**Hand-over after the customer visit: window cleaning robot**

The customer is a consumer brand that owns no factory. We would make the robot for them and for two sister brands, 50,000 a year in all. Their buyers live in flats with tall framed windows whose outer faces they can't reach safely.

What they need:

- It cleans upright framed panes, inside or outside, at 5 minutes a square metre or better. The narrowest pane is 350 mm wide, and the robot must fit on it in any direction.
- Shutters and insect screens leave 135 mm in front of the glass.
- People hang it out of a window with one hand, so it weighs 1.1 kg at most. Its lead and rope add 0.15 kg while it works.
- They measured a friction of 0.4 to 0.7 between wiping cloth and pane, dry or damp. It must hold and climb over that whole range.
- Their adapter is fixed: 24 V, 3.75 A, with a 5.5 x 2.5 mm barrel plug. The rating label will say 80 W.
- If the mains fail, it stays on the glass for at least 15 minutes.
- Their safety rope is 4 mm thick. A fall into it loads the robot with 400 N.
- An owner may tear it off the pane while it still holds: 150 N on whatever they grasp.
- Their infrared remote must work from either side of the glass.
- Cloths come off for washing without tools.
- Room air up to 40 °C, damp from the glass. Interference limits are those of CISPR 14-1.

They want it from us for 42 dollars, packed, without the adapter. That is tight.

We have our own moulding hall, toolroom and assembly lines. Around us are suppliers for pressed and bent sheet metal, die castings, turned and milled parts, gears, springs, rubber, foam, textiles, painting, printed circuits, motors and batteries.

---

## What keeps it on the glass

At the mass limit, with lead and rope, the robot weighs (1.1 + 0.15) x 9.81 = 12.3 N. If one part of it stands while another wipes, the standing part carries all of that. At a friction of 0.4 it needs 12.3 / 0.4 = 31 N of pressure on the glass. I set 37 N on each of two pads.

A pad that seals at a radius of about 65 mm has 0.0133 m², so 37 N takes 2.8 kPa. That is within reach of one small centrifugal fan.

The other load cases are the 400 N fall, the 150 N pull and a wheel stalled against a window frame.

## Walking on two cloths

| Choice | Option | At the brief's limits | Result |
|---|---|---|---|
| Travel | Two belts beside a fixed cloth | If 74 N is shared equally, at 0.5 the belts grip 18.5 N and the cloth drags 18.5 N. Nothing is left for the weight | Out |
| | Two turning round pads | One stands, one wipes; all the suction works through the cloths | Chosen |
| Suction | A fan over each pad | Two brushless motors, in the room the wheel drives need | Out on cost |
| | One fan between the pads | One motor, one chamber | Chosen |
| Reduction, 125 to 1 | Upright motor on a planetary set | About 38 + 25 mm above the floor at 24 mm: ends at 87 | Too tall under the top face |
| | One single-start worm | About 55% efficient: 0.02 x 125 x 0.55 = 1.4 N m | Too weak |
| | Two-start worm, then spur gears | About 66%: 1.6 N m, and the motor ends at 54 mm | Chosen |

The pads are 147.4 mm across on axes 147.5 mm apart, so they just clear each other. Their edges are rolled, so each lies on the glass over about 129 mm, and the strip between them needs an overlapping pass. Overall length is 294.9 mm.

The standing wheel turns at 25°/s and swings the body round its pad. A 30° swing takes 1.2 s and lifts the middle by 147.5 x sin 15° = 38 mm, or 32 mm/s. The spinning pad's reaction, about 1.05 N m at a friction of 0.5, helps to lift the body against 12.3 N x 0.074 m = 0.91 N m.

## Torque at the wheels

Both wheel axes are alike.

- **Need:** 0.5 x 37 N x 0.057 m = 1.05 N m for the cloth, plus 0.1 for the seal: 1.15 N m. At a friction of 0.7 it is 1.6 N m.
- **Motor:** a brushed 385 gives 0.02 N m at 7,700 rpm. Through 25 x 5 that is 1.6 N m at 62 rpm; in normal wiping the wheel runs at 70 rpm. A shared 1.5 A limit caps a stall at 2.3 N m.
- **Bearings:** two sealed 688 bearings carry an 8 mm shaft. The pad's 37 N goes through the shaft's shoulder and the gear into the upper bearing, the lid and four screws.
- **Gears:** the output mesh carries 2.3 / 0.024 = 96 N at stall. A small 683 bearing takes the worm's thrust both ways.

The price decides this drive. It is one design used twice, with moulded spur gears, brushed motors and no encoders. Motor current tells when the robot meets a frame.

## Air from cloth to fan

Air leaks through the cloths, passes the wheels' spokes and ports in the chassis floor, and reaches one chamber. A nitrile lip with 0.5 mm of bite seals each turning wheel.

The impeller is 62 mm across. At 20,000 rpm its tips run at 65 m/s, which gives about 2.8 kPa. At work its motor takes 48 W and loses about 12 W. The other 36 W at 2,094 rad/s are 0.017 N m, against 0.025 rated.

The motor ends at 80.2 mm, 8 mm above the underside of the shell's top, so it stands up into the hollow grip. Ribs on the impeller's back draw cooling air down through it.

The exhaust leaves through slots above the pads. It is damp, so a wall shields the underside board, and all three boards are to be varnished after soldering, with their sockets, the buzzer's opening and the pressure sensor's port masked; the program has no such step yet.

## Pieces, materials and processes

| Pieces | Material | Process |
|---|---|---|
| Chassis, shell, grip neck, rim and lid, chamber cover, fan housing | ABS | Injection moulded |
| Lamp panel, underside window | PC | Injection moulded |
| Impeller and shroud | PA6-GF30 | Moulded, then welded |
| Gear case and lid | PA6-GF30 | Moulded, bearing seats bored |
| Output gear | PA6 | Moulded |
| Worm wheel with pinion | Acetal | Moulded, worm teeth hobbed |
| Worm | Brass C360 | Turned |
| Output shaft | Stainless steel 303 | Turned, flats milled |
| Wheel; cloth ring | Acetal; PP | Moulded |
| Wheel seal | NBR | Press-moulded |
| Gasket, damper, battery foam; labels | Foam; PET | Die-cut |
| Three boards | FR4 | Etched, reflowed, to be varnished |

At 50,000 a year moulds pay, and the shapes follow them: drafted bosses and straight pulls wherever possible. The slanted worm-wheel teeth release from no straight pull, so they are hobbed.

Bought parts are motors, bearings, pins, O-rings, battery, button, jack, lamps, pressure sensor and tube, connectors, cloth bonnets, the nuts of impeller and jack, and 48 screws.

## Rope, grip and cloth change

A rope eye lies at each end, 131 mm from the middle. Its tube is part of the chassis, and two ribs tie it to the nearest screw towers. The rope bends outward over the edge of the shell's eye, so the shell takes part of a fall too. A notch underneath is meant to keep the knot clear of the turning cloth, but it is 9 mm wide and its roof lies only 9 mm above the wheel's rim. A simple knot in 4 mm rope is about 12 mm thick, so it needs a larger notch or a flat stopper.

The grip flares from a foot 64 mm wide to 82 mm, and fingers hook under it.

The cloth is pulled over a ring with six latches and six keys. The keys stand higher than the latches, so they find their slots first. The latches have 45° ramps and let go when the ring is peeled off.

## Leads, assembly and service

No wire crosses a turning joint. Keyed plugs join every lead to the main board, which lies round the fan motor.

Cover, drives, fan, board and battery go into the chassis from above. The shell is built up with grip, lamps, button and jack, held 40 mm up while its three leads are plugged in, and screwed on from below. The grip's lid snaps in once the fan's lead is seen to lie in its opening. Seals, wheels and cloths follow from below.

With its cloth ring off, one M3 screw frees a wheel. With both wheels off, six screws open the robot.

## Check against the brief

| Target | Verdict |
|---|---|
| Any direction on a 350 mm pane | Met: 294.9 mm |
| 135 mm in front of the glass | Met by the robot: 120 mm. The jack ends at 74 mm, which leaves about 60 mm for the adapter's plug and the bend of its lead |
| 1.1 kg | Met: 990 g |
| 5 min/m² | To be tested. 32 mm/s x 2 x 0.129 m gives 2.0 min/m² without slip or overlap |
| Hold and climb at 0.4 to 0.7 | To be tested. At 0.4 one pad holds 14.8 N against 11.2 N, before any turning moment, which has yet to be worked out; at 0.7 wiping takes the whole rated 1.6 N m |
| 80 W from the given adapter | Met at a friction of 0.5: 3.1 A, 75 W. Missed at 0.7: fan 2 + wheels 1.2 + charger 0.2 + logic 0.03 = 3.43 A, 82 W. Missed in a stall: 3.73 A, 90 W, only 0.02 A inside the adapter's limit. The controller must pause charging whenever the wheels take over 1 A, which isn't in the model yet. That would give 3.23 A, 78 W at 0.7, but still 3.53 A, 85 W in a stall; the label gives the input in normal work, but the adapter must be tested with a stalled wheel |
| 15 min without mains | To be tested. 7.4 Wh / 20 W = 22 min with the fan at 15,000 rpm and a full battery; at 0.4 the two pads then hold 2 x 0.4 x 21 = 16.8 N against 11.2 N. The controller must start the fan only once the battery is full, a lock still to be added |
| 4 mm rope, 5.5 x 2.5 mm plug | Met for the plug, which the jack suits. Not yet for the rope: it passes the eyes, which are at least 4.9 mm wide, but its knot needs a larger notch or a flat stopper |
| 400 N fall | To be tested; about 24 MPa estimated in the floor, and the shell's eye is not worked out, which must be done before release |
| 150 N pull | To be tested. Shared evenly, it is 37.5 N on each grip screw and 25 N on each shell screw |
| Remote from both sides | Receivers look up and through the glass; range to be tested |
| Cloths off without tools | To be tested. No tool is needed; the ring should peel off at an estimated 30 N |
| 40 °C, damp | To be tested; the fan motor may reach about 80 °C. The battery's temperature must be worked out, as lithium cells usually mustn't be charged above 45 °C |
| CISPR 14-1 | To be tested; the wheel motors carry suppression parts |
| 50,000 a year | Not shown. The processes suit it, but mould cavities, cycle times and assembly time must be worked out, with 100,000 wheel drives a year |
| 42 dollars | Not costed: pieces, assembly and packing must still be priced; brushed motors, one repeated drive and a single fan serve it |

Weak spots that stay open:

- On greasy wet glass with a friction of 0.3, one pad holds 11.1 N against 11.2 N, and the robot slides. The customer must say whether such panes count; if so, it needs more suction.
- The gear roots see an estimated 34 MPa at rated torque against about 36 allowed, and 34 x 2.3 / 1.6 = 49 MPa in a stall. The gears must be widened, or shown to bear rare stalls, and the drive needs a life test.
- The button stops the wheels but not the fan, because stopping the fan would drop the robot. We must ask the customer how owners should switch the fan off.
- Without an edge sensor it needs a framed pane, and the customer's manual must warn of this.

design.py (build123d, millimetres) builds the pieces and their assembly, and ends with product, the parts list, where each made piece names the folder of its shop programs. Its other words: bodies: what moves as one, the first standing still; joins: how the copies of a body hold; joints: a tree, each at 0 in the pose drawn; couples: gears, screws, belts and cables; cables: drawn only; order: each copy with the way it comes from, and how far; show: about six seconds of the product at work; yearly: how many are made in a year; spec: the ratings, loads, sizes and flows of such a product; aside: pushed off its place meanwhile; drives: what moves each axis; tools: tool points with their payload. Part 1 of 3:

FILE: design.py
"""Twin-pad window cleaning robot. The glass is z = 0, the lamp panel lies toward +y."""

import math
from functools import cache

from build123d import *


# ---- moulding and fastening
DRAFT = 0.7  # degrees, on bosses, ribs and cases
LEAN = math.tan(math.radians(DRAFT))
WALL = 2.0
BOSS_D, PILOT_D, CLEAR_D = 6.2, 2.3, 3.2  # for 2.9 thread-forming screws
SMALL_BOSS_D, SMALL_PILOT_D, SMALL_CLEAR_D = 5.0, 1.7, 2.4  # for 2.2 thread-forming screws
LEAD_IN = 0.3
PRESS = 0.1  # interference of steel in a moulded nylon hub

# ---- axes
WHEEL_Y = 73.75  # each wheel's axis from the middle

# ---- shell: rings of half width, height, and how far the wall's inside lies in and down, in walls
STRAIGHT = 70.5  # half the straight side of shell and chassis
SHELL_WALL = 2.2
SEAM_Z = 33
SHELL_RINGS = [(67, SEAM_Z, 1, 0), (66.6, 43, 1, 0.5), (64.2, 44.8, 0.9, 0.6), (57, 61, 0.8, 0.7)]
SHELL_BLENDS = (1.6, 2, 5)  # radii on the outside, at the second to the fourth ring
SHOULDER_W, SHOULDER_Z, SHOULDER_END_Z = 46, 73, 64.3  # top of the chamfer: amidships, and at the ends
PLATEAU_L, PLATEAU_W, PLATEAU_R, PLATEAU_Z, PLATEAU_END_Z = 105.5, 44, 32, 76, 70.6  # where the plateau's ramp points
CROWN_Z, CROWN_R, CROWN_BLEND = 75.5, 750, 2.5  # the top face is a sphere
ROPE_Y, ROPE_D, ROPE_TUBE_D = 131, 5, 8.5
GROOVE_W, GROOVE_Z, GROOVE_DRAFT = 11, 42.4, 2.5
PANEL_W, PANEL_Y0, PANEL_Y1, PANEL_BOW, PANEL_T = 71, 51.5, 105.5, 8, 1.1
LAMP_Y, LAMP_PITCH, LAMP_HOLE_D = 77.5, 11.2, 3.2
EYE_Y, EYE_D = 92, 7  # opening behind the panel, whose tint passes infrared
SOUND_D, SOUND_PITCH, SOUND_ROWS = 2, 3.9, [(112, 4), (108.4, 3)]
LABEL_W, LABEL_L, LABEL_Y, LABEL_SINK, FILM = 49, 15.5, -61.2, 0.6, 0.2
SOCKET_PAD_W, SOCKET_PAD_L, SOCKET_PAD_Y, SOCKET_PAD_SINK = 18.5, 35, -87.5, 1.1
BUTTON_Y, BUTTON_THREAD, BUTTON_TRAVEL = -78.5, 12, 1.2
JACK_Y, JACK_THREAD = -96.5, 8
TOWERS = [(25, 119), (-25, 119), (-53, 31), (-25, -119), (25, -119), (53, -31)]  # shell screws
TOWER_Z, TOWER_D, TOWER_BORE = 48, 9.6, 6.8

# ---- grip: the neck's rows are height, half width, half length
NECK_Z, NECK_TOP_Z = 74.2, 108
NECK_ROWS = [(NECK_Z, 32, 32.5), (84, 32.7, 34.8), (93, 34.4, 40.2), (101, 37.5, 49), (106.5, 40.9, 57.4)]
NECK_ROOM = [(NECK_Z + WALL, 30, 30.7), (84.6, 30.7, 32.9), (94, 32.5, 38.4), (102.4, 35.7, 47.6), (107, 38, 54.5)]
NECK_SCREW_R, NECK_SCREW_ANGLES, NECK_BOSS_L = 25.5, (35, 145, 215, 325), 9
THROAT_D, THROAT_SLOT = 41, (22, 57)  # lets the fan motor, its lead and its cooling air into the grip
CAP_STRAIGHT, RIM_W, LID_W = 16.5, 41.5, 33.4
RIM_INNER_W, RIM_CATCH_Z, LID_Z, LID_EDGE_Z, TOP_Z = 30.5, 110.5, 116.8, 119, 120
RIM_SCREW = (12, 40.5)
TAB_Y, TAB_W, TAB_T, BARB = 9, 8, 1.2, 0.5
BARB_Z = RIM_CATCH_Z - 0.2  # the barbs pass the rim's edge with room to spring out

# ---- chassis, under the shell
CHASSIS_W, CHASSIS_Z = 65.8, 22
FLOOR_Z = CHASSIS_Z + WALL
NOTCH_W, NOTCH_Z = 9, 27.5  # under each rope eye: the knot lies in it, clear of the turning cloth
ROPE_RIB_T, ROPE_RIB_Z = 1.4, 38  # ribs tie each rope tube to the two screw towers beside it
CHAMBER_R, CHAMBER_W, CHAMBER_L, CHAMBER_END_R = 35, 54, 108, 28.9
CHAMBER_BAY_R = 4.6  # the wall goes round the two end screws, so that none lies inside the gasket
CHAMBER_TOP_Z, COVER_Z, GASKET_T = 30.6, 32, 2
COVER_SCREW_R, COVER_SCREW_ANGLES = 41, (25, 90, 155, 205, 270, 335)
EXHAUST_RADII, EXHAUST_W, EXHAUST_SPAN = (50.5, 54, 57.5), 2.2, (25, 51)  # above the pads
WINDOW_X, WINDOW_W, WINDOW_L, WINDOW_SCREW_Y = -52, 10, 42, 19.5
UNDER_EYE_X, UNDER_EYE_D, UNDER_LAMP_Y = -48.5, 4, 13
SPLASH_X, SPLASH_L, SPLASH_T = -43.8, 48, 1.6  # a wall that keeps the fan's damp air off the underside board
RATING_LABEL = (84, 30)
BATTERY_AT, BATTERY_SIZE, BATTERY_Z = (-45, 64.5), (18, 51, 26), 26
BATTERY_SILL, BATTERY_SLIDE = 2.2, 11.3  # the pack lifts over its pocket's low end and slides out from under the main board
FOAM_SIZE, FOAM_SQUEEZE = (16, 30, 3), 1

# ---- wheel, ring and cloth
SEAL_R, SEAL_W, SEAL_H, SEAL_COLLAR_T = 41.8, 2.5, 1.4, 1.2  # the seal's foot, and the chassis' collar that centres it
LIP_R, LIP_T, LIP_BITE = 48.5, 0.8, 0.5  # the lip is bent up so far by the wheel's back
WHEEL_TOP_Z, SKIRT_Z, SKIRT_T, WHEEL_R, WHEEL_OPEN_R, SPOKES = 18.5, 12, 1.6, 56.6, 39, 6
HUB_D, HUB_Z, HUB_PLAY = 13, 7.5, 0.12
RING_R, RING_Z, RING_EDGE_Z, RING_BACK_Z, SHELF_W = 66, 4, 8.3, 9, 3
COLLAR_RADII, COLLAR_TOP_Z, COLLAR_PLAY = (51.3, 52.9), 13.5, 0.6
KEY_W, KEY_TOP_Z, KEY_POINT = 29, 20.8, 2  # the keys stand higher than the latches, so they find their slots first
KEY_PLAY, FUNNEL = 0.5, 1.2  # of the wheel's slots
LATCHES, LATCH_W, LATCH_T, LATCH_TOP_Z, LATCH_ROOT_Z, LATCH_SLIT = 6, 5, 1.2, 20.3, 10, 1.2
LEDGE_Z, LEDGE_W, LATCH_BARB = 17.3, 11, 0.8  # a barb's 45 degree ramp bears on this ledge of the wheel, and lets go when the ring is peeled off
LEDGE_R = COLLAR_RADII[1] + COLLAR_PLAY
BARB_R, RAMP_Z, RAMP_TOP_Z = LEDGE_R + LATCH_BARB, LEDGE_Z - COLLAR_PLAY, LEDGE_Z + LATCH_BARB
RING_TEETH, TOOTH_TIP_R, TOOTH_BITE = 24, 43.5, 0.6  # ribs that sink into the cloth and drive it
PAD_R, PAD_H, PILE, TUFT_W, TUFTS = 73.7, 13, 2.8, 3, 90  # the pile's tips, the rolled edge's height, the pile's depth, tufts in a row
TUFT_ROWS = (-32, 4, 40, 76)  # degrees up the rolled edge; the pile on the face lies flat
HEM_R, ELASTIC_D, STRETCH = 57.5, 3, 0.4  # the hem's elastic draws the cloth tight behind the ring

# ---- wheel drive, about the wheel's axis
SPUR_MODULE, PINION_TEETH, GEAR_TEETH, PINION_SHIFT = 0.96, 10, 50, 0.3  # both wheels are moulded, so the module needn't be a hob's
SPUR_ADDENDUM, SPUR_ROOT_R = 0.9, 0.5  # the tips' height in modules, and the radius in the roots
WORM_MODULE, WORM_STARTS, WORM_TEETH, WORM_PITCH_D = 0.6, 2, 50, 6
WORM_WHEEL_SHIFT = -0.05  # the worm wheel stays free of the worm when its load pushes it over on its pin
BACKLASH = 0.1  # on each wheel
WORM_ANGLE = math.degrees(math.asin(WORM_STARTS * WORM_MODULE / WORM_PITCH_D))
WORM_PITCH = round(math.pi * WORM_MODULE / math.cos(math.radians(WORM_ANGLE)), 3)
WORM_LEAD = WORM_STARTS * WORM_PITCH
WORM_WHEEL_D = WORM_TEETH * WORM_MODULE / math.cos(math.radians(WORM_ANGLE))
MOTOR_X, MOTOR_Z, MOTOR_FACE_Y = 42, 40, -2
SPUR_DISTANCE = SPUR_MODULE * (PINION_TEETH + GEAR_TEETH) / 2
COUNTER_X = MOTOR_X - (WORM_PITCH_D + WORM_WHEEL_D) / 2
COUNTER_Y = math.sqrt(SPUR_DISTANCE**2 - COUNTER_X**2)
COUNTER = (COUNTER_X, COUNTER_Y)
MESH_ANGLE = math.degrees(math.atan2(COUNTER_Y, COUNTER_X))
GEAR_Z, GEAR_W, PINION_W, WORM_WHEEL_W = 28.5, 7.5, 8, 7
WORM_Y, WORM_HUB_D, WORM_HUB_L, WORM_THREAD_L, WORM_NECK_D, WORM_NECK_L, JOURNAL_D, JOURNAL_L = 1, 4.4, 9, 12, 4.2, 4.2, 2.97, 3
MOTOR_SHAFT_D, MOTOR_SHAFT_L, MOTOR_SHAFT_CHAMFER = 2.3, 12, 0.5
WORM_BORE_D, WORM_BORE_L = 2.28, MOTOR_FACE_Y + MOTOR_SHAFT_L - WORM_Y  # pressed on until the shaft's end meets the bore's flat floor
WORM_OD, WORM_ROOT_D = WORM_PITCH_D + 2 * WORM_MODULE, WORM_PITCH_D - 2.5 * WORM_MODULE
WORM_GAP = 0.4  # the groove's width at its root
WORM_L = WORM_HUB_L + WORM_THREAD_L + WORM_NECK_L + JOURNAL_L
WORM_BEARING, WORM_BEARING_Y = (3, 4.3, 7, JOURNAL_L), WORM_Y + WORM_L - JOURNAL_L  # size 683: bore, inner ring, outside, width
PILLOW, PILLOW_H = (MOTOR_X - 4.9, MOTOR_X + 4.9, WORM_BEARING_Y - 1.4, WORM_BEARING_Y + JOURNAL_L + 1.8), 5.2  # shuts that bearing in; its height each side of the axis
MOTOR_D, MOTOR_L, MOTOR_BOSS_D, MOTOR_SCREW_X, MOTOR_TAB_X = 27.7, 37.8, 10, 8, 9  # size 385
CRADLE_Y = -31
CASE_WALL, CASE_Z, SPLIT_Z, LID_ROOM_Z = 1.8, 25.2, 36.2, 46.3
GEAR_ROOM_D, WORM_WHEEL_ROOM_D = 51.2, 33.2
WORM_ROOM, SCREW_ROOM = (MOTOR_X - 10, MOTOR_X + 5, 0, PILLOW[2]), (MOTOR_X - 14, MOTOR_X + 11.7, 0, 5)
EARS = [((-22.4, 22.4), (0, 0)), ((-28.7, -13.3), (0, 0)), ((14, 36.6), COUNTER), ((53, 12.5), (MOTOR_X, 12.5))]  # each screw, and where its ear points
EAR_W, EAR_T, LUG_T, EAR_SPIGOT_D = 8, 2, 3, 5
BEARING_D, BEARING_INNER_D, BEARING_W, BEARING_Z, SPIGOT_D = 16, 10.6, 5, 20.5, 20  # size 688, sealed on both sides
CASE_SEAT_D, LID_SEAT_D, END_FLOAT = 15.96, 15.98, 0.2  # bored after moulding; the upper ring is a light press, with float over it
SHAFT_D, SHAFT_COLLAR_D, SHAFT_BODY_D, SHAFT_Z, SHAFT_TOP_Z = 8, 10, 12, 9.5, SPLIT_Z + BEARING_W
WHEEL_FLATS, WHEEL_FLATS_L, GEAR_FLATS, GEAR_SEAT_Z, GEAR_SEAT_TOP_Z = 5.2, 9.5, 8.4, 27.5, 34.2
SEAT_CHAMFER, SPIGOT_CHAMFER = 0.4, 0.6
SHAFT_THREAD_L, SHAFT_DRILL_L = 7.5, 9.5  # M3
PIN_D, PIN_L, PIN_SEAT_D = 4, 22, 4.05  # captive between two blind seats
PIN_PLAY = 0.12  # in the worm wheel's bore, which has no draft so that the wheel stands upright

# ---- fan
INLET_D, IMPELLER_D, BLADES, BLADE_T = 24, 62, 9, 1.1
BLADE_LINE = (INLET_D / 2 + 3.6, IMPELLER_D / 2 - 1.8, -55)  # inner radius, outer radius, sweep
SHROUD_Z, BLADE_Z, BACK_Z, PLATE_T, BLADE_SEAT = 36.6, 37.7, 44, 1.5, 0.4
DIRECTOR_H, DIRECTOR_TIP, DIRECTOR_ANGLE = 0.3, 0.1, 60  # the ridge on each blade's edge, which melts into the shroud's groove in welding
IMPELLER_HUB_Z, FAN_SHAFT_D, FAN_SHAFT_FLAT = (40, 46.5), 4, 1.5
BACK_RIB_R, BACK_RIB_H = 17, 0.8  # ribs on the impeller's back draw cooling air down through the motor
HOUSING_R, HOUSING_Z, VANES = 38, 47, 12
FAN_SCREW_ANGLES = (0, 120, 240)
FAN_MOTOR_D, FAN_MOTOR_L, FAN_MOTOR_BOSS_D, FAN_MOTOR_SCREW_R = 36, 28, 12, 12.5
FAN_SEAT_Z, DAMPER_T, FAN_MOTOR_Z, STAND_OFF_D = 51, 1.8, 52.2, 5
VENT_D, VENT_ANGLES = 5, (60, 180, 300)  # the motor's air ways, between its screws
TAP_AT, TAP_D, TAP_SHOULDER_Z, TAP_TOP_Z, TUBE_L = (-14, 44), 3.2, 42, 47, 11  # pressure tapping; the tube stands on its shoulder

# ---- boards
BOARD_T, SMALL_BOARD_T = 1.6, 1.2
MAIN_Z, MAIN_SIZE, MAIN_NOTCH, MAIN_HOLE_D = 57, (88, 100), (28, 14), 40
MAIN_SCREWS = [(22, 26), (-28, 20), (-22, -26), (28, -20)]
LAMP_BOARD_Z, LAMP_BOARD_W, LAMP_BOARD_Y, LAMP_SCREWS = 58.4, 42, (72, 113), [(16.5, 81), (-16.5, 98)]
UNDER_BOARD_Z, UNDER_BOARD_SIZE = 30.5, (14, 47)
# JST series: pitch, width beyond the pins, height, back and mouth from the pins, depth of the mouth, pin, hole
SERIES = {"VH": (3.96, 3.9, 8.5, 2, 13.4, 9, 1.1, 1.7), "XH": (2.5, 4.9, 6.1, 2.3, 9.2, 5.5, 0.6, 0.95), "PH": (2, 3.9, 4.8, 1.35, 6.25, 4.5, 0.5, 0.75)}
PLUG_OUT, PLUG_TIGHT, SOCKET_WALL = 2.5, 0.04, 0.7
# sockets: series, ways, middle of the pin row, turn from facing +y, upright
MAIN_SOCKETS = {
    "jack": ("VH", 2, (21, -36.6), 180, False),
    "battery": ("XH", 3, (-33, 40.8), 0, False),
    "fan": ("XH", 4, (0, -25), 0, True),
    "button": ("PH", 2, (-10, -43.7), 180, False),
    "upper motor": ("XH", 2, (36, 4.8), 0, False),
    "lower motor": ("XH", 2, (-36, -4.8), 180, False),
    "lamps": ("PH", 7, (14, 43.7), 0, False),
    "underside": ("PH", 5, (-37.7, 9), 90, False),
}
LAMP_SOCKET = ("PH", 7, (14.7, 96), 270, False)
UNDER_SOCKET = ("PH", 5, (-3.5, 6), 90, True)  # from the window's middle


# ---------------------------------------------------------------- shapes that many pieces use
def polar(r, angle):
    return (r * math.cos(math.radians(angle)), r * math.sin(math.radians(angle)))


def post(at, d, z0, z1):
    """A round boss or core: d across at z0, drafted toward z1."""
    high = abs(z1 - z0)
    return Solid.make_cone(d / 2, d / 2 - high * LEAN, high, Plane((*at, z0), x_dir=(1, 0, 0), z_dir=(0, 0, z1 - z0)))


def rod(at, d, z0, z1):
    """A plain cylinder from z0 to z1."""
    return Solid.make_cylinder(d / 2, abs(z1 - z0), Plane((*at, min(z0, z1))))


def block(x0, x1, y0, y1, z0, z1):
    """A rib or pocket: x0 to x1 and y0 to y1 at z0, drafted toward z1."""
    high, lean = abs(z1 - z0), abs(z1 - z0) * LEAN
    base = Plane((x0, y1, z0), x_dir=(1, 0, 0), z_dir=(0, -1, 0)) if z1 > z0 else Plane((x0, y0, z0), x_dir=(1, 0, 0), z_dir=(0, 1, 0))
    return Solid.make_wedge(x1 - x0, high, y1 - y0, lean, lean, x1 - x0 - lean, y1 - y0 - lean, base)


def slab(x0, x1, y0, y1, z0, z1):
    return Solid.make_box(x1 - x0, y1 - y0, z1 - z0, Plane((x0, y0, z0)))


def lead_in(at, d, z0, z1):
    return Solid.make_cone(d / 2 + LEAD_IN, d / 2 - LEAD_IN, 2 * LEAD_IN, Plane((*at, z0), x_dir=(1, 0, 0), z_dir=(0, 0, z1 - z0)))


def bore(at, d, z0, z1):
    """A seat that grips, without draft, from its mouth at z0 to z1."""
    return rod(at, d, z0, z1).fuse(lead_in(at, d, z0, z1))


def pilot(at, d, z0, z1):
    """A drafted hole from its mouth at z0 to z1, d across half way down."""
    mouth = d + abs(z1 - z0) * LEAN
    return post(at, mouth, z0, z1).fuse(lead_in(at, mouth, z0, z1))


def profile(*corners):
    """A section in the XZ plane through (x, z) or (x, z, corner radius)."""
    face = Face(Wire.make_polygon([(c[0], 0, c[1]) for c in corners]))
    for x, z, r in (c for c in corners if len(c) == 3):
        face = face.fillet_2d(r, [face.vertices().sort_by_distance((x, 0, z))[0]])
    return face


def turned(section, at=(0, 0)):
    return Solid.revolve(section, 360, Axis.Z).translate((*at, 0))


def race(section, straight):
    """A section run round a track of two straights along y and two half circles."""
    half = [Solid.revolve(section, 180, Axis.Z).translate((0, straight, 0)), Solid.extrude(section.translate((0, -straight, 0)), (0, 2 * straight, 0))]
    return half[0].fuse(half[1], *(s.rotate(Axis.Z, 180) for s in half)).clean()


def oval(length, width, r, z, end_z=None):
    """An outline of four arcs: half length, half width, end radius; arched along y if its ends lie at end_z."""
    big = ((length - r) ** 2 + width**2 - r**2) / (2 * (width - r)) if width > r else math.inf
    x, rise = polar(r, math.degrees(math.atan2(length - r, big - width)))
    y = length - r + rise
    drop = 0 if end_z is None else z - end_z
    p = [(u, v, z - drop * (v / length) ** 2) for u, v in [(x, -y), (width, 0), (x, y), (0, length), (-x, y), (-width, 0), (-x, -y), (0, -length), (x, -y)]]
    straight = width == r and not drop
    return Wire([Edge.make_line(p[k], p[k + 2]) if straight and k % 4 == 0 else Edge.make_three_point_arc(*p[k : k + 3]) for k in (0, 2, 4, 6)])


def around(shape, count, start=0):
    return [shape.rotate(Axis.Z, start + 360 * k / count) for k in range(count)]


def at_wheels(*shapes):
    """Shapes drawn about a wheel's axis, placed at both wheels."""
    return [s.translate((0, WHEEL_Y, 0)).rotate(Axis.Z, turn) for s in shapes for turn in (0, 180)]


def teeth(module, count, shift=0.0, helix=0.0, turn=0.0, addendum=1.0, root_round=0.0):
    """A gear's outline: 20 degree involute, the first tooth at turn."""
    cos_helix = math.cos(math.radians(helix))
    pressure = math.atan(math.tan(math.radians(20)) / cos_helix)
    pitch_r = module * count / 2 / cos_helix
    base_r, tip_r, root_r = pitch_r * math.cos(pressure), pitch_r + module * (addendum + shift), pitch_r - module * (1.25 - shift)
    thick = module * (math.pi / 2 + 2 * shift * math.tan(math.radians(20))) / cos_helix - BACKLASH

    def half(r):
        roll = math.acos(min(base_r / r, 1))
        return math.degrees(thick / 2 / pitch_r + math.tan(pressure) - pressure - math.tan(roll) + roll)

    low = base_r if base_r > root_r + root_round else root_r
    flank, edges = (low, (low + tip_r) / 2, tip_r), []
    for k in range(count):
        mid, step = turn + 360 * k / count, 360 / count
        up, down = [[polar(r, mid + side * half(r)) for r in flank] for side in (-1, 1)]
        foot, next_foot = polar(root_r, mid + half(low)), polar(root_r, mid + step - half(low))
        edges += [Edge.make_three_point_arc(*up), Edge.make_three_point_arc(up[2], polar(tip_r, mid), down[2]), Edge.make_three_point_arc(*down[::-1])]
        edges += [Edge.make_line(down[0], foot)] if low > root_r else []
        edges += [Edge.make_three_point_arc(foot, polar(root_r, mid + step / 2), next_foot)]
        edges += [Edge.make_line(next_foot, polar(low, mid + step - half(low)))] if low > root_r else []
    face = Face(Wire(edges))
    return face.fillet_2d(root_round, face.vertices().group_by(lambda corner: math.hypot(corner.X, corner.Y), tol_digits=3)[0]) if root_round else face


def flatted_bore(d, left, right, z0, z1):
    """A seat between flats at x = left and x = right, with a lead-in all round its mouth at z0."""
    throat_z = z0 + math.copysign(LEAD_IN, z1 - z0)
    flats = profile((left - LEAD_IN, z0), (right + LEAD_IN, z0), (right, throat_z), (right, z1), (left, z1), (left, throat_z))
    return bore((0, 0), d, z0, z1) & Solid.extrude(flats.translate((0, -d, 0)), (0, 2 * d, 0))


def nozzle(at, z0, z1):
    """A stem for the pressure tube, from its root at z0 to its pointed tip."""
    r, cone_z = TAP_D / 2, z1 - math.copysign(1.2, z1 - z0)
    return turned(profile((0, z0), (r + 0.05, z0), (r, cone_z), (r - 0.45, z1), (0, z1)), at)


def washer(radii, thick):
    with BuildPart() as ring:
        with BuildSketch():
            Circle(radii[1])
            Circle(radii[0], mode=Mode.SUBTRACT)
        extrude(amount=thick)
    return ring.part


def pin_row(series, ways, at=(0, 0), turn=0):
    """Where a socket's pins stand on its board."""
    return [tuple(a + b for a, b in zip(at, polar((k - (ways - 1) / 2) * SERIES[series][0], turn))) for k in range(ways)]


# ---------------------------------------------------------------- shell and grip
def crown(depth=0.0):
    return Solid.make_sphere(CROWN_R - depth, Plane((0, 0, CROWN_Z - CROWN_R), x_dir=(0, 0, -1), z_dir=(1, 0, 0)))


def on_crown(y, depth, along=0.0):
    """The plane that lies depth under the top face at y; its origin is shifted along it."""
    up = Vector(0, y, math.sqrt(CROWN_R**2 - y**2)) / CROWN_R
    return Plane(Vector(0, 0, CROWN_Z - CROWN_R) + up * (CROWN_R - depth) + up.cross(Vector(1, 0, 0)) * along, x_dir=(1, 0, 0), z_dir=up)


def on_socket_pad(y):
    return on_crown(SOCKET_PAD_Y, SOCKET_PAD_SINK, y - SOCKET_PAD_Y)


def panel_outline(grow=0.0):
    w, arch_y = PANEL_W / 2 + grow, PANEL_Y1 - PANEL_W / 2
    with BuildSketch(Plane.XY.offset(TOWER_Z)) as outline:
        with BuildLine():
            Line((w, PANEL_Y0 - grow), (w, arch_y))
            ThreePointArc((w, arch_y), (0, PANEL_Y1 + grow), (-w, arch_y))
            Line((-w, arch_y), (-w, PANEL_Y0 - grow))
            ThreePointArc((-w, PANEL_Y0 - grow), (0, PANEL_Y0 + PANEL_BOW - grow), (w, PANEL_Y0 - grow))
        make_face()
        fillet(outline.vertices().group_by(Axis.Y)[0], 2 + grow)
    return Solid.extrude(outline.sketch.face(), (0, 0, 40))


def seat(plane, width, length, radius):
    """A flat seat on that plane, open upward along the pull."""
    with BuildSketch(plane) as outline:
        RectangleRounded(width, length, radius)
    return Solid.extrude(outline.sketch.face(), (0, 0, 10))


@cache
def shell_skin(inset=0.0):
    """The shell's outer body with its recesses, or the same shape inset by up to a wall."""
    rings = [oval(STRAIGHT + w - inset * dw, w - inset * dw, w - inset * dw, z - inset * dz) for w, z, dw, dz in SHELL_RINGS]
    w = SHOULDER_W - inset * 0.5
    rings.append(oval(STRAIGHT + w, w, w, SHOULDER_Z - inset * 0.95, SHOULDER_END_Z - inset * 0.95))
    plateau = [size - inset * 0.6 for size in (PLATEAU_L, PLATEAU_W, PLATEAU_R)]
    rings.append(oval(*plateau, PLATEAU_Z - inset * 0.9, PLATEAU_END_Z - inset * 0.9))
    rings.append(oval(*(size - 2 for size in plateau), PLATEAU_Z + 8))
    r, rise = GROOVE_W / 2 + inset, 30
    groove = race(profile((0, GROOVE_Z - inset), (r, GROOVE_Z - inset), (r + rise * math.tan(math.radians(GROOVE_DRAFT)), GROOVE_Z + rise), (0, GROOVE_Z + rise)), 10)
    with BuildPart() as skin:
        add(Solid.make_loft(rings, ruled=True))
        if not inset:
            for ring, radius in zip(rings[1:], SHELL_BLENDS):
                fillet([edge for edge in skin.edges() if ring.distance_to(edge @ 0.5) < 0.001], radius)
        add(crown(inset), mode=Mode.INTERSECT)
        if not inset:
            fillet(skin.faces().filter_by(GeomType.SPHERE).edges(), CROWN_BLEND)
        add([groove.translate((0, side * (ROPE_Y + 10.6), 0)) for side in (1, -1)], mode=Mode.SUBTRACT)
        add(panel_outline(0.15 + inset) - crown(PANEL_T + inset), mode=Mode.SUBTRACT)
        add(rod((0, 0), 2 * (NECK_ROWS[0][2] + 0.2 + inset), NECK_Z - inset, TOP_Z), mode=Mode.SUBTRACT)
        add(seat(on_crown(SOCKET_PAD_Y, SOCKET_PAD_SINK + inset), SOCKET_PAD_W + inset, SOCKET_PAD_L + inset, (SOCKET_PAD_W + inset) / 2 - 0.1), mode=Mode.SUBTRACT)
        if not inset:
            add(seat(on_crown(LABEL_Y, LABEL_SINK), LABEL_W + 0.6, LABEL_L + 0.6, 2.3), mode=Mode.SUBTRACT)
    return skin.part


def throat(z0, z1):
    with BuildSketch(Plane.XY.offset(z0)) as opening:
        Circle(THROAT_D / 2)
        RectangleRounded(*THROAT_SLOT, 3)
    return Solid.extrude(opening.sketch.face(), (0, 0, z1 - z0))


LAMPS = [(k * LAMP_PITCH, LAMP_Y) for k in (-1, 0, 1)]
NECK_SCREWS = [polar(NECK_SCREW_R, a) for a in NECK_SCREW_ANGLES]
RIM_SCREWS = [(i * RIM_SCREW[0], k * RIM_SCREW[1]) for i in (1, -1) for k in (1, -1)]
COVER_SCREWS = [polar(COVER_SCREW_R, a) for a in COVER_SCREW_ANGLES]
FAN_SCREWS = [polar(COVER_SCREW_R, a) for a in FAN_SCREW_ANGLES]
FAN_MOTOR_SCREWS = [polar(FAN_MOTOR_SCREW_R, a) for a in FAN_SCREW_ANGLES]
VENTS = [polar(FAN_MOTOR_SCREW_R, a) for a in VENT_ANGLES]


def make_shell():
    room, half_way = shell_skin(SHELL_WALL), shell_skin(SHELL_WALL / 2)
    bx, by = BATTERY_AT
    rib_z = BATTERY_Z + BATTERY_SIZE[2] + FOAM_SIZE[2] - FOAM_SQUEEZE
    lamp_z = LAMP_BOARD_Z + SMALL_BOARD_T
    with BuildPart() as inside:  # bosses and ribs
        for x, y in TOWERS:
            add(post((x, y), BOSS_D + 0.4, 70, TOWER_Z))
            outward = math.degrees(math.atan2(y - max(min(y, STRAIGHT), -STRAIGHT), x))
            add(block(1.5, 9, -0.8, 0.8, 70, TOWER_Z + 1).rotate(Axis.Z, outward).translate((x, y, 0)))
        add([post(at, SMALL_BOSS_D, 72, lamp_z) for at in LAMP_SCREWS])
        add([block(bx - 5, bx + 7, by + dy - 0.8, by + dy + 0.8, 74, rib_z) for dy in (-8, 8)])
        add(half_way, mode=Mode.INTERSECT)
    with BuildPart() as shell:
        add(shell_skin())
        add(room, mode=Mode.SUBTRACT)
        add(inside.part)
        add([pilot(at, PILOT_D - 0.1, TOWER_Z, 61) for at in TOWERS if abs(at[1]) > STRAIGHT], mode=Mode.SUBTRACT)
        add([pilot(at, PILOT_D - 0.1, TOWER_Z, 64) for at in TOWERS if abs(at[1]) < STRAIGHT], mode=Mode.SUBTRACT)
        add([pilot(at, SMALL_PILOT_D, lamp_z, on_crown(at[1], PANEL_T + WALL).origin.Z) for at in LAMP_SCREWS], mode=Mode.SUBTRACT)
        add(throat(60, TOP_Z), mode=Mode.SUBTRACT)
        with BuildSketch(Plane.XY.offset(GROOVE_Z - 5)):
            with Locations((0, ROPE_Y), (0, -ROPE_Y)):
                Circle(ROPE_D / 2)
            with Locations(*[((k - (n - 1) / 2) * SOUND_PITCH, y) for y, n in SOUND_ROWS for k in range(n)]):
                Circle(SOUND_D / 2)
            with Locations(*LAMPS):
                Circle(LAMP_HOLE_D / 2 + 0.1)
            with Locations((0, EYE_Y)):
                Circle(EYE_D / 2)
            with Locations(*NECK_SCREWS):
                Circle(CLEAR_D / 2)
            for y, thread in ((BUTTON_Y, BUTTON_THREAD), (JACK_Y, JACK_THREAD)):
                with Locations((0, on_socket_pad(y).origin.Y + 0.13)):
                    Circle(thread / 2 + 0.2)
        extrude(amount=45, mode=Mode.SUBTRACT)
    return shell.part


def make_lamp_panel():
    with BuildPart() as panel:
        add(panel_outline())
        add(crown(), mode=Mode.INTERSECT)
        add(crown(PANEL_T), mode=Mode.SUBTRACT)
        add([rod(at, LAMP_HOLE_D, 60, TOP_Z) for at in LAMPS], mode=Mode.SUBTRACT)
    return panel.part


def make_warning_label():
    with BuildPart() as label:
        with BuildSketch():
            RectangleRounded(LABEL_W, LABEL_L, 2)
        extrude(amount=FILM)
    return label.part


def make_rating_label():
    with BuildPart() as label:
        with BuildSketch():
            RectangleRounded(*RATING_LABEL, 2)
        extrude(amount=FILM)
    return label.part


def neck_body(rows):
    return Solid.make_loft([oval(length, width, width, z) for z, width, length in rows])


def make_grip_neck():
    band_z, band_w, _ = NECK_ROWS[-1]
    room_z, room_w, _ = NECK_ROOM[-1]
    with BuildPart() as room:
        add(neck_body(NECK_ROOM))
        add(race(profile((0, room_z), (room_w, room_z), (room_w + 0.2, TOP_Z), (0, TOP_Z)), CAP_STRAIGHT))
    with BuildPart() as neck:
        add(neck_body(NECK_ROWS))
        add(race(profile((0, band_z), (band_w, band_z), (band_w + 0.1, NECK_TOP_Z), (39.2, NECK_TOP_Z), (39.1, NECK_TOP_Z + 1.1), (0, NECK_TOP_Z + 1.1)), CAP_STRAIGHT))
        add(room.part, mode=Mode.SUBTRACT)
        add([post(at, BOSS_D - 0.2, NECK_Z + 1, NECK_Z + NECK_BOSS_L) for at in NECK_SCREWS])
        for at in RIM_SCREWS:
            add(post(at, SMALL_BOSS_D + 0.2, 90, RIM_CATCH_Z) & (neck_body([(z, w - 0.8, l - 1) for z, w, l in NECK_ROWS]) + rod(at, 8, band_z - 1, TOP_Z)))
        add([pilot(at, PILOT_D, NECK_Z, NECK_Z + NECK_BOSS_L) for at in NECK_SCREWS], mode=Mode.SUBTRACT)
        add([pilot(at, SMALL_PILOT_D, RIM_CATCH_Z, 98.3) for at in RIM_SCREWS], mode=Mode.SUBTRACT)
        add(throat(NECK_Z - 1, NECK_Z + 3), mode=Mode.SUBTRACT)
    return neck.part


def make_grip_rim():
    outside = [(RIM_W, NECK_TOP_Z), (RIM_W - 0.2, 110.6, 1.5), (36.4, 115.9, 2), (LID_W + 0.25, LID_Z + 0.8), (LID_W + 0.2, LID_Z), (RIM_INNER_W + 0.1, LID_Z)]
    inside = [(RIM_INNER_W, RIM_CATCH_Z), (32.2, RIM_CATCH_Z), (32.3, 114.8), (34.8, 114.4), (39.3, 109.7), (39.4, NECK_TOP_Z)]
    with BuildPart() as rim:
        add(race(profile(*outside, *inside), CAP_STRAIGHT))
        with BuildSketch(Plane.XY.offset(RIM_CATCH_Z)):  # screw lugs
            for x, y in RIM_SCREWS:
                with Locations(Location((x, y), math.degrees(math.atan2(y - math.copysign(CAP_STRAIGHT, y), x)))):
                    with Locations((0.6, 0)):
                        RectangleRounded(7.4, 7, 1)
                    Circle(SMALL_CLEAR_D / 2, mode=Mode.SUBTRACT)
        extrude(amount=WALL)
    return rim.part


def make_grip_lid():
    x, low = RIM_INNER_W - 0.1, BARB_Z
    with BuildSketch(Plane.XZ) as dome:
        with BuildLine():
            TangentArc((0, TOP_Z), (LID_W - 0.05, LID_EDGE_Z), tangent=(1, 0))
            Polyline((LID_W - 0.05, LID_EDGE_Z), (LID_W, LID_Z), (28, LID_Z), (26, LID_Z + 0.6), (0, TOP_Z - WALL), (0, TOP_Z))
        make_face()
        fillet(dome.vertices().sort_by_distance((LID_W, LID_EDGE_Z, 0))[0], 1.2)
    hook = profile((x - TAB_T - 0.2, LID_Z), (x, LID_Z), (x, low), (x + BARB + 0.1, low), (x + BARB + 0.1, low - 0.4), (x - 0.2, low - 2), (x - TAB_T, low - 2))
    with BuildPart() as lid:
        add(race(dome.sketch.face(), CAP_STRAIGHT))
        for y in (TAB_Y, -TAB_Y):  # snap tabs
            tab = Solid.extrude(hook.translate((0, y - TAB_W, 0)), (0, 2 * TAB_W, 0)) & block(20, 40, y - TAB_W / 2, y + TAB_W / 2, LID_Z + 1, 100)
            add(around(tab, 2))
    return lid.part


# ---------------------------------------------------------------- chassis and air way
def chamber_outline(grow, z):
    """The vacuum chamber's plan: round under the fan, with an arm toward each wheel."""
    with BuildSketch(Plane.XY.offset(z)) as plan:
        Circle(CHAMBER_R + grow)
        Rectangle(CHAMBER_W + 2 * grow, CHAMBER_L + 2 * grow)
        with Locations((0, WHEEL_Y), (0, -WHEEL_Y)):
            Circle(CHAMBER_END_R - grow, mode=Mode.SUBTRACT)
            SlotCenterToCenter(2 * (WHEEL_Y - COVER_SCREW_R), 2 * (CHAMBER_BAY_R - grow), rotation=90, mode=Mode.SUBTRACT)
    return plan.sketch.face()


def window_outline(grow, z):
    with BuildSketch(Plane.XY.offset(z)) as plan:
        with Locations((WINDOW_X, 0)):
            RectangleRounded(WINDOW_W + 2 * grow, WINDOW_L + 2 * grow, 2 + grow)
        with Locations((UNDER_EYE_X + 2, 0)):
            SlotOverall(11 - 2 * grow, 7 - 2 * grow, mode=Mode.SUBTRACT)
    return plan.sketch.face()


def knot_notches(grow):
    """The notch under each rope eye, open downward and outward, or the hump over it."""
    r, top, run = NOTCH_W / 2 + grow, NOTCH_Z + grow, 10
    notch = race(profile((0, CHASSIS_Z), (r, CHASSIS_Z), (r - 0.1, top, 1.5 + grow), (0, top)), run)
    return around(notch.translate((0, ROPE_Y + run, 0)), 2)


def tray_middle():
    """The chassis' tray, filled to half way through its floor and wall."""
    floor, w = CHASSIS_Z + WALL / 2, CHASSIS_W - 1.6
    return race(profile((0, floor), (w - 0.2, floor, 1.5), (w, SEAM_Z), (0, SEAM_Z)), STRAIGHT)


def rope_rib(tower):
    """The rib from a screw tower to the rope tube at its end of the chassis."""
    eye_y = math.copysign(ROPE_Y, tower[1])
    reach = Vector(*tower) - Vector(0, eye_y)
    rib = block(0, reach.length, -ROPE_RIB_T / 2, ROPE_RIB_T / 2, FLOOR_Z, ROPE_RIB_Z)
    return rib.rotate(Axis.Z, math.degrees(math.atan2(reach.Y, reach.X))).translate((0, eye_y, 0))


def make_chassis():
    w, bx, by = CHASSIS_W, *BATTERY_AT
    half_x, half_y = BATTERY_SIZE[0] / 2 + 0.2, BATTERY_SIZE[1] / 2 + 0.2
    tray = profile((0, CHASSIS_Z), (w - 0.5, CHASSIS_Z, 2.5), (w, SEAM_Z), (w - 1.2, SEAM_Z), (w - 1.35, SEAM_Z + 2.5), (w - 2.45, SEAM_Z + 2.5), (w - 2.7, FLOOR_Z, 1), (0, FLOOR_Z))
    collar_r, collar_z = SEAL_R - SEAL_COLLAR_T, CHASSIS_Z - SEAL_H
    collar = turned(profile((collar_r, CHASSIS_Z), (SEAL_R, CHASSIS_Z), (SEAL_R - 0.1, collar_z), (collar_r + 0.1, collar_z)))
    cradle = block(MOTOR_X - 9, MOTOR_X + 9, CRADLE_Y - 0.8, CRADLE_Y + 0.8, FLOOR_Z, MOTOR_Z - 8)
    cradle -= Solid.make_cylinder(MOTOR_D / 2 + 0.05, 4, Plane((MOTOR_X, CRADLE_Y - 2, MOTOR_Z), z_dir=(0, 1, 0)))
    with BuildSketch(Plane.XY.offset(CHASSIS_Z)) as ports:  # inside each seal, into the chamber
        Circle(collar_r - 0.2)
        Circle(CHAMBER_END_R + WALL + 0.5, mode=Mode.SUBTRACT)
        with Locations((0, -WHEEL_Y)):
            Rectangle(CHAMBER_W - 2 * WALL - 1, CHAMBER_L - 2 * WALL - 1, mode=Mode.INTERSECT)
        Rectangle(2 * (CHAMBER_BAY_R + WALL + 0.5), 2 * WHEEL_Y, mode=Mode.SUBTRACT)
    with BuildSketch(Plane.XY.offset(CHASSIS_Z)) as exhaust:
        for r in EXHAUST_RADII:
            for start in (EXHAUST_SPAN[0], 180 - EXHAUST_SPAN[1]):
                SlotArc(Edge.make_circle(r, start_angle=start, end_angle=start + EXHAUST_SPAN[1] - EXHAUST_SPAN[0]), EXHAUST_W)
    with BuildPart() as chassis:
        add(race(tray, STRAIGHT))
        add(at_wheels(collar, cradle))
        add([hump & tray_middle() for hump in knot_notches(WALL)])
        add(block(SPLASH_X - SPLASH_T / 2, SPLASH_X + SPLASH_T / 2, -SPLASH_L / 2, SPLASH_L / 2, FLOOR_Z, HOUSING_Z))
        extrude(chamber_outline(0, FLOOR_Z), CHAMBER_TOP_Z - FLOOR_Z, taper=DRAFT)
        extrude(chamber_outline(0.1 - WALL, CHAMBER_TOP_Z).moved(Pos(0, 0, FLOOR_Z - CHAMBER_TOP_Z)), CHAMBER_TOP_Z - FLOOR_Z, taper=-DRAFT, mode=Mode.SUBTRACT)
        add(block(bx - half_x - 1.4, bx + half_x + 1.4, by - half_y - 1.4, by + half_y + 1.4, FLOOR_Z, 37))
        add(block(bx - half_x - 0.2, bx + half_x + 0.2, by - half_y - 0.2, by + half_y + 0.2, 37, FLOOR_Z), mode=Mode.SUBTRACT)
        add(block(bx - half_x - 2, bx + half_x + 2, by + half_y - 3, by + half_y + 2, 38, BATTERY_Z + BATTERY_SILL), mode=Mode.SUBTRACT)
        add([post(at, BOSS_D, FLOOR_Z, COVER_Z) for at in COVER_SCREWS])
        add(at_wheels(*[post(at, BOSS_D, FLOOR_Z, SPLIT_Z - EAR_T) for at, _ in EARS]))
        add([post(at, TOWER_D, FLOOR_Z, TOWER_Z) for at in TOWERS])
        add([post((0, y), ROPE_TUBE_D, FLOOR_Z - 1, GROOVE_Z - SHELL_WALL - 0.1) for y in (ROPE_Y, -ROPE_Y)])
        add([rope_rib(at) for at in TOWERS if abs(at[1]) > STRAIGHT])
        add([pilot(at, PILOT_D, COVER_Z, FLOOR_Z - 0.3) for at in COVER_SCREWS], mode=Mode.SUBTRACT)
        add(at_wheels(*[pilot(at, PILOT_D, SPLIT_Z - EAR_T, FLOOR_Z) for at, _ in EARS]), mode=Mode.SUBTRACT)
        add([post(at, TOWER_BORE, CHASSIS_Z, TOWER_Z - WALL) for at in TOWERS], mode=Mode.SUBTRACT)
        add([rod(at, CLEAR_D, FLOOR_Z, TOWER_Z) for at in TOWERS], mode=Mode.SUBTRACT)
        add([post((0, y), ROPE_D + 0.4, CHASSIS_Z, GROOVE_Z) for y in (ROPE_Y, -ROPE_Y)], mode=Mode.SUBTRACT)
        add(knot_notches(0), mode=Mode.SUBTRACT)
        openings = [Solid.extrude(f, (0, 0, WALL)) for f in ports.sketch.faces() + exhaust.sketch.faces()]
        add(at_wheels(*openings, rod((0, 0), SPIGOT_D + 0.2, CHASSIS_Z, FLOOR_Z)), mode=Mode.SUBTRACT)
        extrude(window_outline(0.1, CHASSIS_Z), WALL, mode=Mode.SUBTRACT)
        add(rod((UNDER_EYE_X, 0), UNDER_EYE_D, CHASSIS_Z, FLOOR_Z), mode=Mode.SUBTRACT)
    return chassis.part


def make_underside_window():
    with BuildPart() as window:
        extrude(window_outline(0, CHASSIS_Z), WALL)
        with BuildSketch(Plane.XY.offset(FLOOR_Z)):  # flange
            with Locations((WINDOW_X, 0)):
                RectangleRounded(WINDOW_W + 4, WINDOW_L + 4, 3)
                Rectangle(WINDOW_W - 2, 2 * WINDOW_SCREW_Y - SMALL_BOSS_D - 1, mode=Mode.SUBTRACT)
            with Locations((UNDER_EYE_X, 0)):
                Circle(UNDER_EYE_D / 2 + 0.1, mode=Mode.SUBTRACT)
        extrude(amount=1.2)
        for y in (WINDOW_SCREW_Y, -WINDOW_SCREW_Y):
            add(post((WINDOW_X, y), SMALL_BOSS_D, FLOOR_Z, UNDER_BOARD_Z))
            add(pilot((WINDOW_X, y), SMALL_PILOT_D, UNDER_BOARD_Z, CHASSIS_Z + 1.1), mode=Mode.SUBTRACT)
    return window.part


def make_chamber_gasket():
    with BuildPart() as gasket:
        with BuildSketch():
            add(chamber_outline(1, 0))
            add(chamber_outline(-WALL - 1, 0), mode=Mode.SUBTRACT)
        extrude(amount=GASKET_T)
    return gasket.part


def make_chamber_cover():
    top = COVER_Z + WALL
    with BuildPart() as cover:
        with BuildSketch(Plane.XY.offset(COVER_Z)):
            add(chamber_outline(1, 0))
            Circle(HOUSING_R + 0.5)
            with Locations(*COVER_SCREWS, *FAN_SCREWS):
                Circle(4.6)
            with Locations(*COVER_SCREWS):
                Circle(CLEAR_D / 2, mode=Mode.SUBTRACT)
        extrude(amount=WALL)
        for at in COVER_SCREWS[::3]:  # two cups locate it on the chassis' bosses
            add(rod(at, BOSS_D + 2.2, COVER_Z - 1.2, COVER_Z) - rod(at, BOSS_D, COVER_Z - 2, COVER_Z))
        add(post((0, 0), INLET_D + 2.4, top, SHROUD_Z))
        add([post(at, BOSS_D, top, HOUSING_Z) for at in FAN_SCREWS])
        add([post(TAP_AT, TAP_D + 2.2, top, TAP_SHOULDER_Z), nozzle(TAP_AT, TAP_SHOULDER_Z, TAP_TOP_Z)])
        add(turned(profile((0, COVER_Z), (INLET_D / 2 + 1, COVER_Z), (INLET_D / 2, COVER_Z + 1), (INLET_D / 2 - 0.1, SHROUD_Z), (0, SHROUD_Z))), mode=Mode.SUBTRACT)
        add([pilot(at, PILOT_D, HOUSING_Z, top) for at in FAN_SCREWS], mode=Mode.SUBTRACT)
        add([post(TAP_AT, 2, COVER_Z, TAP_SHOULDER_Z - 1), post(TAP_AT, 1.4, TAP_SHOULDER_Z - 1, TAP_TOP_Z)], mode=Mode.SUBTRACT)
    return cover.part


def curved_blade(r0, r1, sweep, thick, z0, z1, lean=LEAN):
    """A blade from radius r0 to r1, swept round by so many degrees, drafted from z0 toward z1."""
    line = Edge.make_three_point_arc(polar(r0, 0), polar((r0 + r1) / 2, sweep * 0.6), polar(r1, sweep))
    ends = []
    for z, width in ((z0, thick + 2 * lean * abs(z1 - z0)), (z1, thick)):
        with BuildSketch(Plane.XY.offset(z)) as plan:
            SlotArc(line, width)
        ends.append(plan.sketch.face().outer_wire())
    return Solid.make_loft(ends, ruled=True)


def impeller_blades(extra=0.0):
    return around(curved_blade(*BLADE_LINE, BLADE_T + extra, BACK_Z, BLADE_Z), BLADES)


def make_impeller():
    z0, z1 = IMPELLER_HUB_Z
    back = profile((0, z0), (3.6, z0), (4.2, BACK_Z - 1), (6, BACK_Z), (IMPELLER_D / 2, BACK_Z), (IMPELLER_D / 2, BACK_Z + PLATE_T), (6.3, BACK_Z + PLATE_T), (5.8, z1), (0, z1))
    with BuildPart() as impeller:
        add(turned(back))
        add(impeller_blades())
        add(around(curved_blade(*BLADE_LINE, DIRECTOR_TIP, BLADE_Z, BLADE_Z - DIRECTOR_H, math.tan(math.radians(DIRECTOR_ANGLE / 2))), BLADES))
        add(around(block(BACK_RIB_R, IMPELLER_D / 2 - 1, -BLADE_T / 2, BLADE_T / 2, BACK_Z + PLATE_T, BACK_Z + PLATE_T + BACK_RIB_H), BLADES))
        add(flatted_bore(FAN_SHAFT_D + 0.1, -FAN_SHAFT_D, FAN_SHAFT_FLAT + 0.05, z1, z0), mode=Mode.SUBTRACT)
    return impeller.part


def make_impeller_shroud():
    eye, top = INLET_D / 2 + 1.7, BLADE_Z + BLADE_SEAT
    with BuildPart() as shroud:
        add(turned(profile((eye, SHROUD_Z - 1.6), (eye + 1.2, SHROUD_Z - 1.6), (eye + 1.3, SHROUD_Z), (IMPELLER_D / 2, SHROUD_Z), (IMPELLER_D / 2, top), (eye + 0.1, top, 0.6))))
        add(impeller_blades(0.2), mode=Mode.SUBTRACT)  # grooves that locate the blades for welding
    return shroud.part


def make_fan_housing():
    top, seat_r = HOUSING_Z + WALL, FAN_MOTOR_D / 2
    with BuildPart() as housing:
        with BuildSketch(Plane.XY.offset(HOUSING_Z)):
            Circle(HOUSING_R)
            with Locations(*FAN_SCREWS):
                Circle(4.6)
                Circle(CLEAR_D / 2, mode=Mode.SUBTRACT)
        extrude(amount=WALL)
        add(turned(profile((0, top), (seat_r + 2, top), (seat_r, FAN_SEAT_Z), (0, FAN_SEAT_Z))))
        add(turned(profile((0, HOUSING_Z), (seat_r + 1, HOUSING_Z), (seat_r - 1, FAN_SEAT_Z - WALL), (0, FAN_SEAT_Z - WALL))), mode=Mode.SUBTRACT)
        add(around(curved_blade(IMPELLER_D / 2 + 2, HOUSING_R - 1.2, 18, BLADE_T, HOUSING_Z, COVER_Z + WALL + 0.2), VANES))  # diffuser
        for at in FAN_SCREWS:  # cups locate it on the cover's bosses
            add(rod(at, BOSS_D + 2.1, HOUSING_Z - 1.2, HOUSING_Z) - rod(at, BOSS_D - 0.1, HOUSING_Z - 2, HOUSING_Z))
        add([post(at, SMALL_BOSS_D, top, MAIN_Z) for at in MAIN_SCREWS])
        add([pilot(at, SMALL_PILOT_D, MAIN_Z, top) for at in MAIN_SCREWS], mode=Mode.SUBTRACT)
        add([rod(at, STAND_OFF_D, FAN_SEAT_Z, FAN_MOTOR_Z) for at in FAN_MOTOR_SCREWS])  # the screws clamp on these, not on the foam
        add([rod(at, CLEAR_D, HOUSING_Z, FAN_MOTOR_Z) for at in FAN_MOTOR_SCREWS], mode=Mode.SUBTRACT)
        add([rod((0, 0), FAN_MOTOR_BOSS_D + 0.1, HOUSING_Z, FAN_SEAT_Z), *[rod(at, VENT_D, HOUSING_Z, FAN_SEAT_Z) for at in VENTS]], mode=Mode.SUBTRACT)
    return housing.part


def make_fan_damper():
    with BuildPart() as damper:
        with BuildSketch():
            Circle(FAN_MOTOR_D / 2 + 0.2)
            Circle(FAN_MOTOR_BOSS_D / 2 + 0.2, mode=Mode.SUBTRACT)
            with Locations(*FAN_MOTOR_SCREWS):
                Circle(STAND_OFF_D / 2 + 0.1, mode=Mode.SUBTRACT)
            with Locations(*VENTS):
                Circle(VENT_D / 2 + 0.1, mode=Mode.SUBTRACT)
        extrude(amount=DAMPER_T)
    return damper.part


def make_battery_foam():
    with BuildPart() as foam:
        with BuildSketch():
            RectangleRounded(*FOAM_SIZE[:2], 2)
        extrude(amount=FOAM_SIZE[2])
    return foam.part


# ---------------------------------------------------------------- wheel drive
def grown(box, by):
    return (box[0] - by, box[1] + by, box[2] - by, box[3] + by)


def worm_side(grow, z0, z1):
    """The rooms of worm wheel, worm and motor screws, or the case round them."""
    return [post(COUNTER, WORM_WHEEL_ROOM_D + 2 * grow, z0, z1), block(*grown(WORM_ROOM, grow), z0, z1), block(*grown(SCREW_ROOM, grow), z0, z1)]


def ears(z0, thick):
    with BuildSketch(Plane.XY.offset(z0)) as plan:
        for at, toward in EARS:
            with Locations(Location(at, math.degrees(math.atan2(toward[1] - at[1], toward[0] - at[0])))):
                with Locations((3, 0)):
                    SlotCenterToCenter(6, EAR_W)
    return [Solid.extrude(face, (0, 0, thick)) for face in plan.sketch.faces()]


def along_motor(x, d, y0, y1):
    return Solid.make_cylinder(d / 2, y1 - y0, Plane((x, y0, MOTOR_Z), z_dir=(0, 1, 0)))


MOTOR_WALL = (SCREW_ROOM[0] + 0.5, SCREW_ROOM[1] + CASE_WALL, MOTOR_FACE_Y, 0)

def pillow_room():
    """The worm bearing's pocket, whose lips take the thrust both ways, and the room that its inner ring turns in."""
    _, inner_d, d, width = WORM_BEARING
    y0, y1 = WORM_BEARING_Y - 0.1, WORM_BEARING_Y + width + 0.1
    return [along_motor(MOTOR_X, d + 0.05, y0, y1), along_motor(MOTOR_X, inner_d + 1.3, PILLOW[2] - 1, y1 + 0.5)]


def make_gear_case():
    floor, low, spigot = CASE_Z + CASE_WALL, BEARING_Z - 1.2, SPIGOT_D / 2
    with BuildPart() as case:
        add([post((0, 0), GEAR_ROOM_D + 2 * CASE_WALL, SPLIT_Z, CASE_Z), *worm_side(CASE_WALL, SPLIT_Z, CASE_Z)])
        add(ears(SPLIT_Z - EAR_T, EAR_T))
        add([block(*box[:2], box[2] - 1, box[3], SPLIT_Z, z) for box, z in ((MOTOR_WALL, CASE_Z), (MOTOR_WALL, LID_ROOM_Z))])
        add(slab(MOTOR_WALL[0] - 0.5, 60, MOTOR_FACE_Y - 5, MOTOR_FACE_Y, CASE_Z - 1, 60), mode=Mode.SUBTRACT)  # the motor's seat is square
        add([block(*PILLOW, SPLIT_Z, MOTOR_Z - PILLOW_H), block(*PILLOW, SPLIT_Z, MOTOR_Z - 0.1) - post(COUNTER, WORM_WHEEL_ROOM_D + 0.1, MOTOR_Z, SPLIT_Z)])
        add([post((0, 0), GEAR_ROOM_D, SPLIT_Z, floor), *worm_side(0, SPLIT_Z, floor)], mode=Mode.SUBTRACT)
        add(turned(profile((0, CASE_Z), (spigot, CASE_Z), (spigot - 0.07, low + SPIGOT_CHAMFER), (spigot - 0.07 - SPIGOT_CHAMFER, low), (0, low))))
        add([post(COUNTER, PIN_D + 3.4, floor, GEAR_Z - 0.1), post(COUNTER, PIN_D + 4, CASE_Z, FLOOR_Z + 0.1)])
        add([rod(at, EAR_SPIGOT_D, SPLIT_Z, SPLIT_Z + 1) for at, _ in EARS])
        add([rod(at, CLEAR_D, CASE_Z, MOTOR_Z) for at, _ in EARS], mode=Mode.SUBTRACT)
        add([bore((0, 0), CASE_SEAT_D, floor, BEARING_Z), rod((0, 0), BEARING_D - 2.4, low, floor), bore(COUNTER, PIN_SEAT_D, GEAR_Z - 0.1, CASE_Z)], mode=Mode.SUBTRACT)
        add(along_motor(MOTOR_X, MOTOR_BOSS_D + 0.1, MOTOR_FACE_Y - 1, 1), mode=Mode.SUBTRACT)
        half = MOTOR_BOSS_D / 2 + 0.05 + 8 * LEAN
        add(block(MOTOR_X - half, MOTOR_X + half, MOTOR_FACE_Y - 1, 1, MOTOR_Z + 8, MOTOR_Z), mode=Mode.SUBTRACT)
        add([along_motor(MOTOR_X + dx, 2.8, MOTOR_FACE_Y - 1, 1) for dx in (MOTOR_SCREW_X, -MOTOR_SCREW_X)], mode=Mode.SUBTRACT)
        add(pillow_room(), mode=Mode.SUBTRACT)
    return case.part


def wall_notches():
    """Room in the lid for the case's two upright walls."""
    x0, x1, y0, y1 = grown(MOTOR_WALL, 0.2)
    return [block(x0, x1 + 1, y0, y1 + 0.2, SPLIT_Z, LID_ROOM_Z), block(*grown(PILLOW, 0.2), SPLIT_Z, MOTOR_Z + 0.1)]


def make_gear_lid():
    top, low_room = LID_ROOM_Z + CASE_WALL, SPLIT_Z + 1
    with BuildPart() as lid:
        add([post((0, 0), GEAR_ROOM_D + 2 * CASE_WALL, SPLIT_Z, low_room + CASE_WALL), *worm_side(CASE_WALL, SPLIT_Z, top)])
        add(ears(SPLIT_Z, LUG_T))
        add(block(*PILLOW, MOTOR_Z, MOTOR_Z + PILLOW_H))
        add([post((0, 0), GEAR_ROOM_D, SPLIT_Z, low_room), *worm_side(0, SPLIT_Z, LID_ROOM_Z)], mode=Mode.SUBTRACT)
        add(wall_notches(), mode=Mode.SUBTRACT)
        add(block(MOTOR_X - 4.9, MOTOR_X + 4.9, MOTOR_FACE_Y + 0.4, -0.1, LID_ROOM_Z + 1, MOTOR_Z + 3))  # tongue over the motor's boss
        add(along_motor(MOTOR_X, MOTOR_BOSS_D + 0.1, MOTOR_FACE_Y - 1, 1), mode=Mode.SUBTRACT)
        add(pillow_room(), mode=Mode.SUBTRACT)
        add(post((0, 0), BEARING_D + 3.4, SPLIT_Z, SHAFT_TOP_Z + 2.2))
        add(post(COUNTER, PIN_D + 3.6, top + 0.7, GEAR_Z + PINION_W + WORM_WHEEL_W + 0.2))
        add([bore((0, 0), LID_SEAT_D, SPLIT_Z, SHAFT_TOP_Z + END_FLOAT), rod((0, 0), BEARING_D - 2.4, SPLIT_Z, SHAFT_TOP_Z + END_FLOAT + 0.5)], mode=Mode.SUBTRACT)
        add(bore(COUNTER, PIN_SEAT_D, GEAR_Z + PINION_W + WORM_WHEEL_W + 0.2, CASE_Z + PIN_L + 0.2), mode=Mode.SUBTRACT)
        add([rod(at, EAR_SPIGOT_D + 0.2, SPLIT_Z, SPLIT_Z + 1.2) for at, _ in EARS], mode=Mode.SUBTRACT)
        add([rod(at, CLEAR_D, SPLIT_Z, top) for at, _ in EARS], mode=Mode.SUBTRACT)
    return lid.part


def make_output_shaft():
    r, collar, body, shoulder = SHAFT_D / 2, SHAFT_COLLAR_D / 2, SHAFT_BODY_D / 2, BEARING_Z + BEARING_W
    lower = [(0, SHAFT_Z), (r - LEAD_IN, SHAFT_Z), (r, SHAFT_Z + LEAD_IN), (r, shoulder), (collar, shoulder), (collar, GEAR_SEAT_Z), (body, GEAR_SEAT_Z)]
    upper = [(body, GEAR_SEAT_TOP_Z - SEAT_CHAMFER), (body - SEAT_CHAMFER, GEAR_SEAT_TOP_Z), (r, GEAR_SEAT_TOP_Z), (r, SHAFT_TOP_Z - LEAD_IN), (r - LEAD_IN, SHAFT_TOP_Z), (0, SHAFT_TOP_Z)]
    with BuildPart() as shaft:
        add(turned(profile(*lower, *upper)))
        add(around(slab(WHEEL_FLATS / 2, body, -body, body, SHAFT_Z, SHAFT_Z + WHEEL_FLATS_L), 2), mode=Mode.SUBTRACT)
        add(around(slab(GEAR_FLATS / 2, body, -body, body, GEAR_SEAT_Z - 0.3, GEAR_SEAT_TOP_Z), 2), mode=Mode.SUBTRACT)
        add([rod((0, 0), 3, SHAFT_Z, SHAFT_Z + SHAFT_THREAD_L), rod((0, 0), 2.5, SHAFT_Z, SHAFT_Z + SHAFT_DRILL_L)], mode=Mode.SUBTRACT)
    return shaft.part
